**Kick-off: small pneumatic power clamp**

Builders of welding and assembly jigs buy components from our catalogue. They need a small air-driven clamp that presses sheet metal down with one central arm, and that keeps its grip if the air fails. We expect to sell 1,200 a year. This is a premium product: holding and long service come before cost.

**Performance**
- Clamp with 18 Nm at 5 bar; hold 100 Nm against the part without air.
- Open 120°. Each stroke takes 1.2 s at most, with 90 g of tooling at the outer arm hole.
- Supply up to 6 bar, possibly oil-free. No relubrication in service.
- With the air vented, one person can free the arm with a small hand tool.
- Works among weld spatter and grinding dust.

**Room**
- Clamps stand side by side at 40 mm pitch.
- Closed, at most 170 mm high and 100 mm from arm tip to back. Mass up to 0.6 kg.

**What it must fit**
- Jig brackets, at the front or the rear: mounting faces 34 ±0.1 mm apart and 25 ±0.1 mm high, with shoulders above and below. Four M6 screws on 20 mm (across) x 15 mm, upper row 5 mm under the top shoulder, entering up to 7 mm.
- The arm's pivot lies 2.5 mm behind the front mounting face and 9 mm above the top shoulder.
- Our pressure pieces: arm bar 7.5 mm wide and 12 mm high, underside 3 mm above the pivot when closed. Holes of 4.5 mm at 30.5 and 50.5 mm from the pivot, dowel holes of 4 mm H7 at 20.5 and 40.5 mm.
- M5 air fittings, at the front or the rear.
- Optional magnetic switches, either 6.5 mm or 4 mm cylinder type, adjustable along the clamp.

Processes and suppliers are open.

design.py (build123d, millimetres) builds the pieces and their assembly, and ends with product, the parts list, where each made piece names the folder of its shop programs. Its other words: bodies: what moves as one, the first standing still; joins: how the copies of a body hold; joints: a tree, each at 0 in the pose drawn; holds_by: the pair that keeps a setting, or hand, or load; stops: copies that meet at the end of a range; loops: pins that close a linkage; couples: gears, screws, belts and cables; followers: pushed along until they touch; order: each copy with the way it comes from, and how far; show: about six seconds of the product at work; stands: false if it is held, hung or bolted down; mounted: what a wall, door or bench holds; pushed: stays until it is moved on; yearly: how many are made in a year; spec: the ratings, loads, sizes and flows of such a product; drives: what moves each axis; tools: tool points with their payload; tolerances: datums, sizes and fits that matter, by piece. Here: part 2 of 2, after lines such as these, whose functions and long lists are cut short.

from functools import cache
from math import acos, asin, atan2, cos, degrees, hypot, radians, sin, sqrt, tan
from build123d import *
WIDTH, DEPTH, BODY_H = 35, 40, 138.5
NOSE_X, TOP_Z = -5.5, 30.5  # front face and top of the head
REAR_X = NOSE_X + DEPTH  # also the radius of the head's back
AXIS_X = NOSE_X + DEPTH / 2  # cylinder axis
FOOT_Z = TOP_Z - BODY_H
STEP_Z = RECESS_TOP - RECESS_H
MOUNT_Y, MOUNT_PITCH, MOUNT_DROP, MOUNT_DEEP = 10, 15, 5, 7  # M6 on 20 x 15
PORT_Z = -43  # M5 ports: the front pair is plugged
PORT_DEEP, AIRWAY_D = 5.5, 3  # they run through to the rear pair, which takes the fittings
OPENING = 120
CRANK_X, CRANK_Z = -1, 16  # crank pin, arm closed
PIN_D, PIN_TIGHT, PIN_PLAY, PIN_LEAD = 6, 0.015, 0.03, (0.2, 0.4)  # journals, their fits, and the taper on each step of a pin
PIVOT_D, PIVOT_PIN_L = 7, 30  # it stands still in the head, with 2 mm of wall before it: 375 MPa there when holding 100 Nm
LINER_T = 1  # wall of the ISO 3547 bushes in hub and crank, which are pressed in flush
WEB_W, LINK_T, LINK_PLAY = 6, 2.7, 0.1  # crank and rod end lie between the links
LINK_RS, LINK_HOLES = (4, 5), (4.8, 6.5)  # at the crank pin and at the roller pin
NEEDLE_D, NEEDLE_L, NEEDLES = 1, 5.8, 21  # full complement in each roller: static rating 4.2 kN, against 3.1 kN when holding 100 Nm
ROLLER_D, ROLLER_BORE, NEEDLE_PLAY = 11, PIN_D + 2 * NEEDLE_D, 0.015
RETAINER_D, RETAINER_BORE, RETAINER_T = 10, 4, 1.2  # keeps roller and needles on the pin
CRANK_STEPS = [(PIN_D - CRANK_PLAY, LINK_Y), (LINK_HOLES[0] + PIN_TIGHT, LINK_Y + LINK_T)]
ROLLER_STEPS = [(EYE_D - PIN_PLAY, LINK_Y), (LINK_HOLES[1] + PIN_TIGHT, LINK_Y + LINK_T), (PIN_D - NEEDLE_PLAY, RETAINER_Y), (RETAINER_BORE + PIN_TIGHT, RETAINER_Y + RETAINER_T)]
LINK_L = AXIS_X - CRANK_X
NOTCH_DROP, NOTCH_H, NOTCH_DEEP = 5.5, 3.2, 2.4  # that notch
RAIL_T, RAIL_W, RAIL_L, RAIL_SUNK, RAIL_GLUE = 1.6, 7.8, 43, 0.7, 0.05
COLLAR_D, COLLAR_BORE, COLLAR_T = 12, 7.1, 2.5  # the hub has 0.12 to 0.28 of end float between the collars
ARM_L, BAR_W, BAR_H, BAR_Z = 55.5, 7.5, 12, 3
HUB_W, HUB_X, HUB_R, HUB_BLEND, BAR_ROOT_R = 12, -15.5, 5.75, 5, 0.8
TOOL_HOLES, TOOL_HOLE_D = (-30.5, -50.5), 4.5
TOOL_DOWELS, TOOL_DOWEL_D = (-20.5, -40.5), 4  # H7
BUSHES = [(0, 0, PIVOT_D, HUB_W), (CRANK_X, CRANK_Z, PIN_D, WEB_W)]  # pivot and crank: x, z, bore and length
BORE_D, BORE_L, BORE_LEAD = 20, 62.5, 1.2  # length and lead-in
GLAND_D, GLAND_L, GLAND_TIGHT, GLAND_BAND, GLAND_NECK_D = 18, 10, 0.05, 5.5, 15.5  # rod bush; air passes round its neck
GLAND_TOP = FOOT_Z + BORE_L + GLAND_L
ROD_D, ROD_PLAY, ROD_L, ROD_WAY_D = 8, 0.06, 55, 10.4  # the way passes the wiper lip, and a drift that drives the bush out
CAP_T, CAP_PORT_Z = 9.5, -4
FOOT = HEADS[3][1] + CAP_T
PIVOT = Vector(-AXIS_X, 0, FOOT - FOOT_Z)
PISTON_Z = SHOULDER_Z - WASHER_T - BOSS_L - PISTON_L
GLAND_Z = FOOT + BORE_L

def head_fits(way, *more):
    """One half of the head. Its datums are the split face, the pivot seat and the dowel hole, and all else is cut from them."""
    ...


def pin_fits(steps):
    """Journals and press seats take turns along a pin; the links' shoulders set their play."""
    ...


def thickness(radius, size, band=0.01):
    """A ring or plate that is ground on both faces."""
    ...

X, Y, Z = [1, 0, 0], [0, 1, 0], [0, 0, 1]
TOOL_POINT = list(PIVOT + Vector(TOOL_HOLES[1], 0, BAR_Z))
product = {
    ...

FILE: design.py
    # Over centre: crank hole 0.02, pivot seat 0.01, roller's stop 0.03 and play 0.04 add up to 0.1 either way.
    # Closed angle: rail's bed 0.02, rail 0.01, links 0.01, crank hole 0.02 and pivot seat 0.01 add up to 0.25 degrees either way.
    "tolerances": {
        "Body": head_fits(-1, {"at": [AXIS_X + BORE_D / 2, 0, FOOT_Z + BORE_L / 2], "size": "H8", "ra": 0.4},
                          {"at": [AXIS_X + GLAND_D / 2, 0, GLAND_TOP - GLAND_BAND / 2], "size": "JS7", "position": 0.05},
                          {"at": [NOSE_X + 1, -MOUNT_Y, STEP_Z], "place": 0.05}),  # the step, which is the lower edge of both recesses
        "Cheek": head_fits(1),
        "Rod bush": {"general": "ISO 2768-mK", "features": [{"at": [(GLAND_D + GLAND_TIGHT) / 2, 0, GLAND_L - 0.75 * GLAND_BAND], "size": "js7"}]},
        "Piston rod": {"general": "ISO 2768-mK", "features": [{"at": [(ROD_D - ROD_PLAY) / 2, 0, ROD_L / 2], "size": "js7", "ra": 0.2}]},
        "Arm": {"general": "ISO 2768-mK", "datums": [[HUB_X / 2, -HUB_W / 2, BAR_Z + 2], [PIVOT_D / 2 + LINER_T, 0, 0], [TOOL_HOLES[0] - 5, 0, BAR_Z]], "features": [
            *[{"at": [x + pin / 2 + LINER_T, 0, z], "size": "H7", "position": 0.04 if z else 0.02} for x, z, pin, _ in BUSHES],
            {"at": [HUB_X / 2, HUB_W / 2, BAR_Z + 2], "place": 0.02},
            *[{"at": [CRANK_X + PIN_D, way * WEB_W / 2, CRANK_Z], "place": 0.03} for way in (-1, 1)],
            *[{"at": [x + TOOL_DOWEL_D / 2, 0, BAR_Z + BAR_H / 2], "size": "H7"} for x in TOOL_DOWELS]]},
        # the two links of a clamp are ground as a pair
        "Link": {"general": "ISO 2768-mK", "datums": [[LINK_L / 2, 0, 0], [LINK_HOLES[0] / 2, 0, LINK_T / 2]], "features": [
            {"at": [LINK_L / 2, 0, LINK_T], "place": 0.02},
            *[{"at": [x + d / 2, 0, LINK_T / 2], "size": "JS6", "position": 0.02} for x, d in zip((0, LINK_L), LINK_HOLES)]]},
        "Crank pin": pin_fits(CRANK_STEPS),
        "Roller pin": pin_fits(ROLLER_STEPS),
        "Roller": {"general": "ISO 2768-fH", "features": [{"at": [d / 2, 0, NEEDLE_L / 2], "size": size, "ra": 0.2} for d, size in ((ROLLER_D, "js6"), (ROLLER_BORE, "H6"))]},
        "Rod end": {"general": "ISO 2768-mK", "features": [{"at": [0, way * WEB_W / 2, -NOTCH_DROP], "place": 0.04} for way in (-1, 1)]},
        "Thrust collar": thickness(COLLAR_D / 2 - 1, COLLAR_T),
        "Roller retainer": thickness(RETAINER_D / 2 - 1, RETAINER_T, 0.02),
        "Guide rail": thickness(0, RAIL_T),
    },
    "spec": {
        "mates": [["Body-1", "M5"], ["End cap-1", "M5"], ["Body-1", "M6"], ["Cheek-1", "M6"]],
        "size": [ARM_L + REAR_X, WIDTH, FOOT + BODY_H],
        "grams": 500,
        # a toggle gives its 18 Nm only in the lock, at the closed end; on the way there the arm has about 2 Nm
        "work": [{"drive": "piston", "by": "fluid", "out": "arm", "travel": OPENING, "newtons": 18000, "rated": 157}],
        "loads": [{"on": "Arm-1", "newtons": 1980, "way": Z, "at": TOOL_POINT}, {"in": "Body-1", "bar": 6}],  # holds 100 Nm
        "flows": [
            {"of": "air", "bar": 6, "in": [DEPTH / 2 - 1, 0, FOOT + CAP_PORT_Z], "out": [0, 0, PISTON_Z - 1], "bore": AIRWAY_D},  # closes the arm
            {"of": "air", "bar": 6, "in": [DEPTH / 2 - 1, 0, PIVOT.Z + PORT_Z], "out": [0, BORE_D / 2 - 1.2, GLAND_Z], "bore": 1},  # opens it
        ],
    },
}
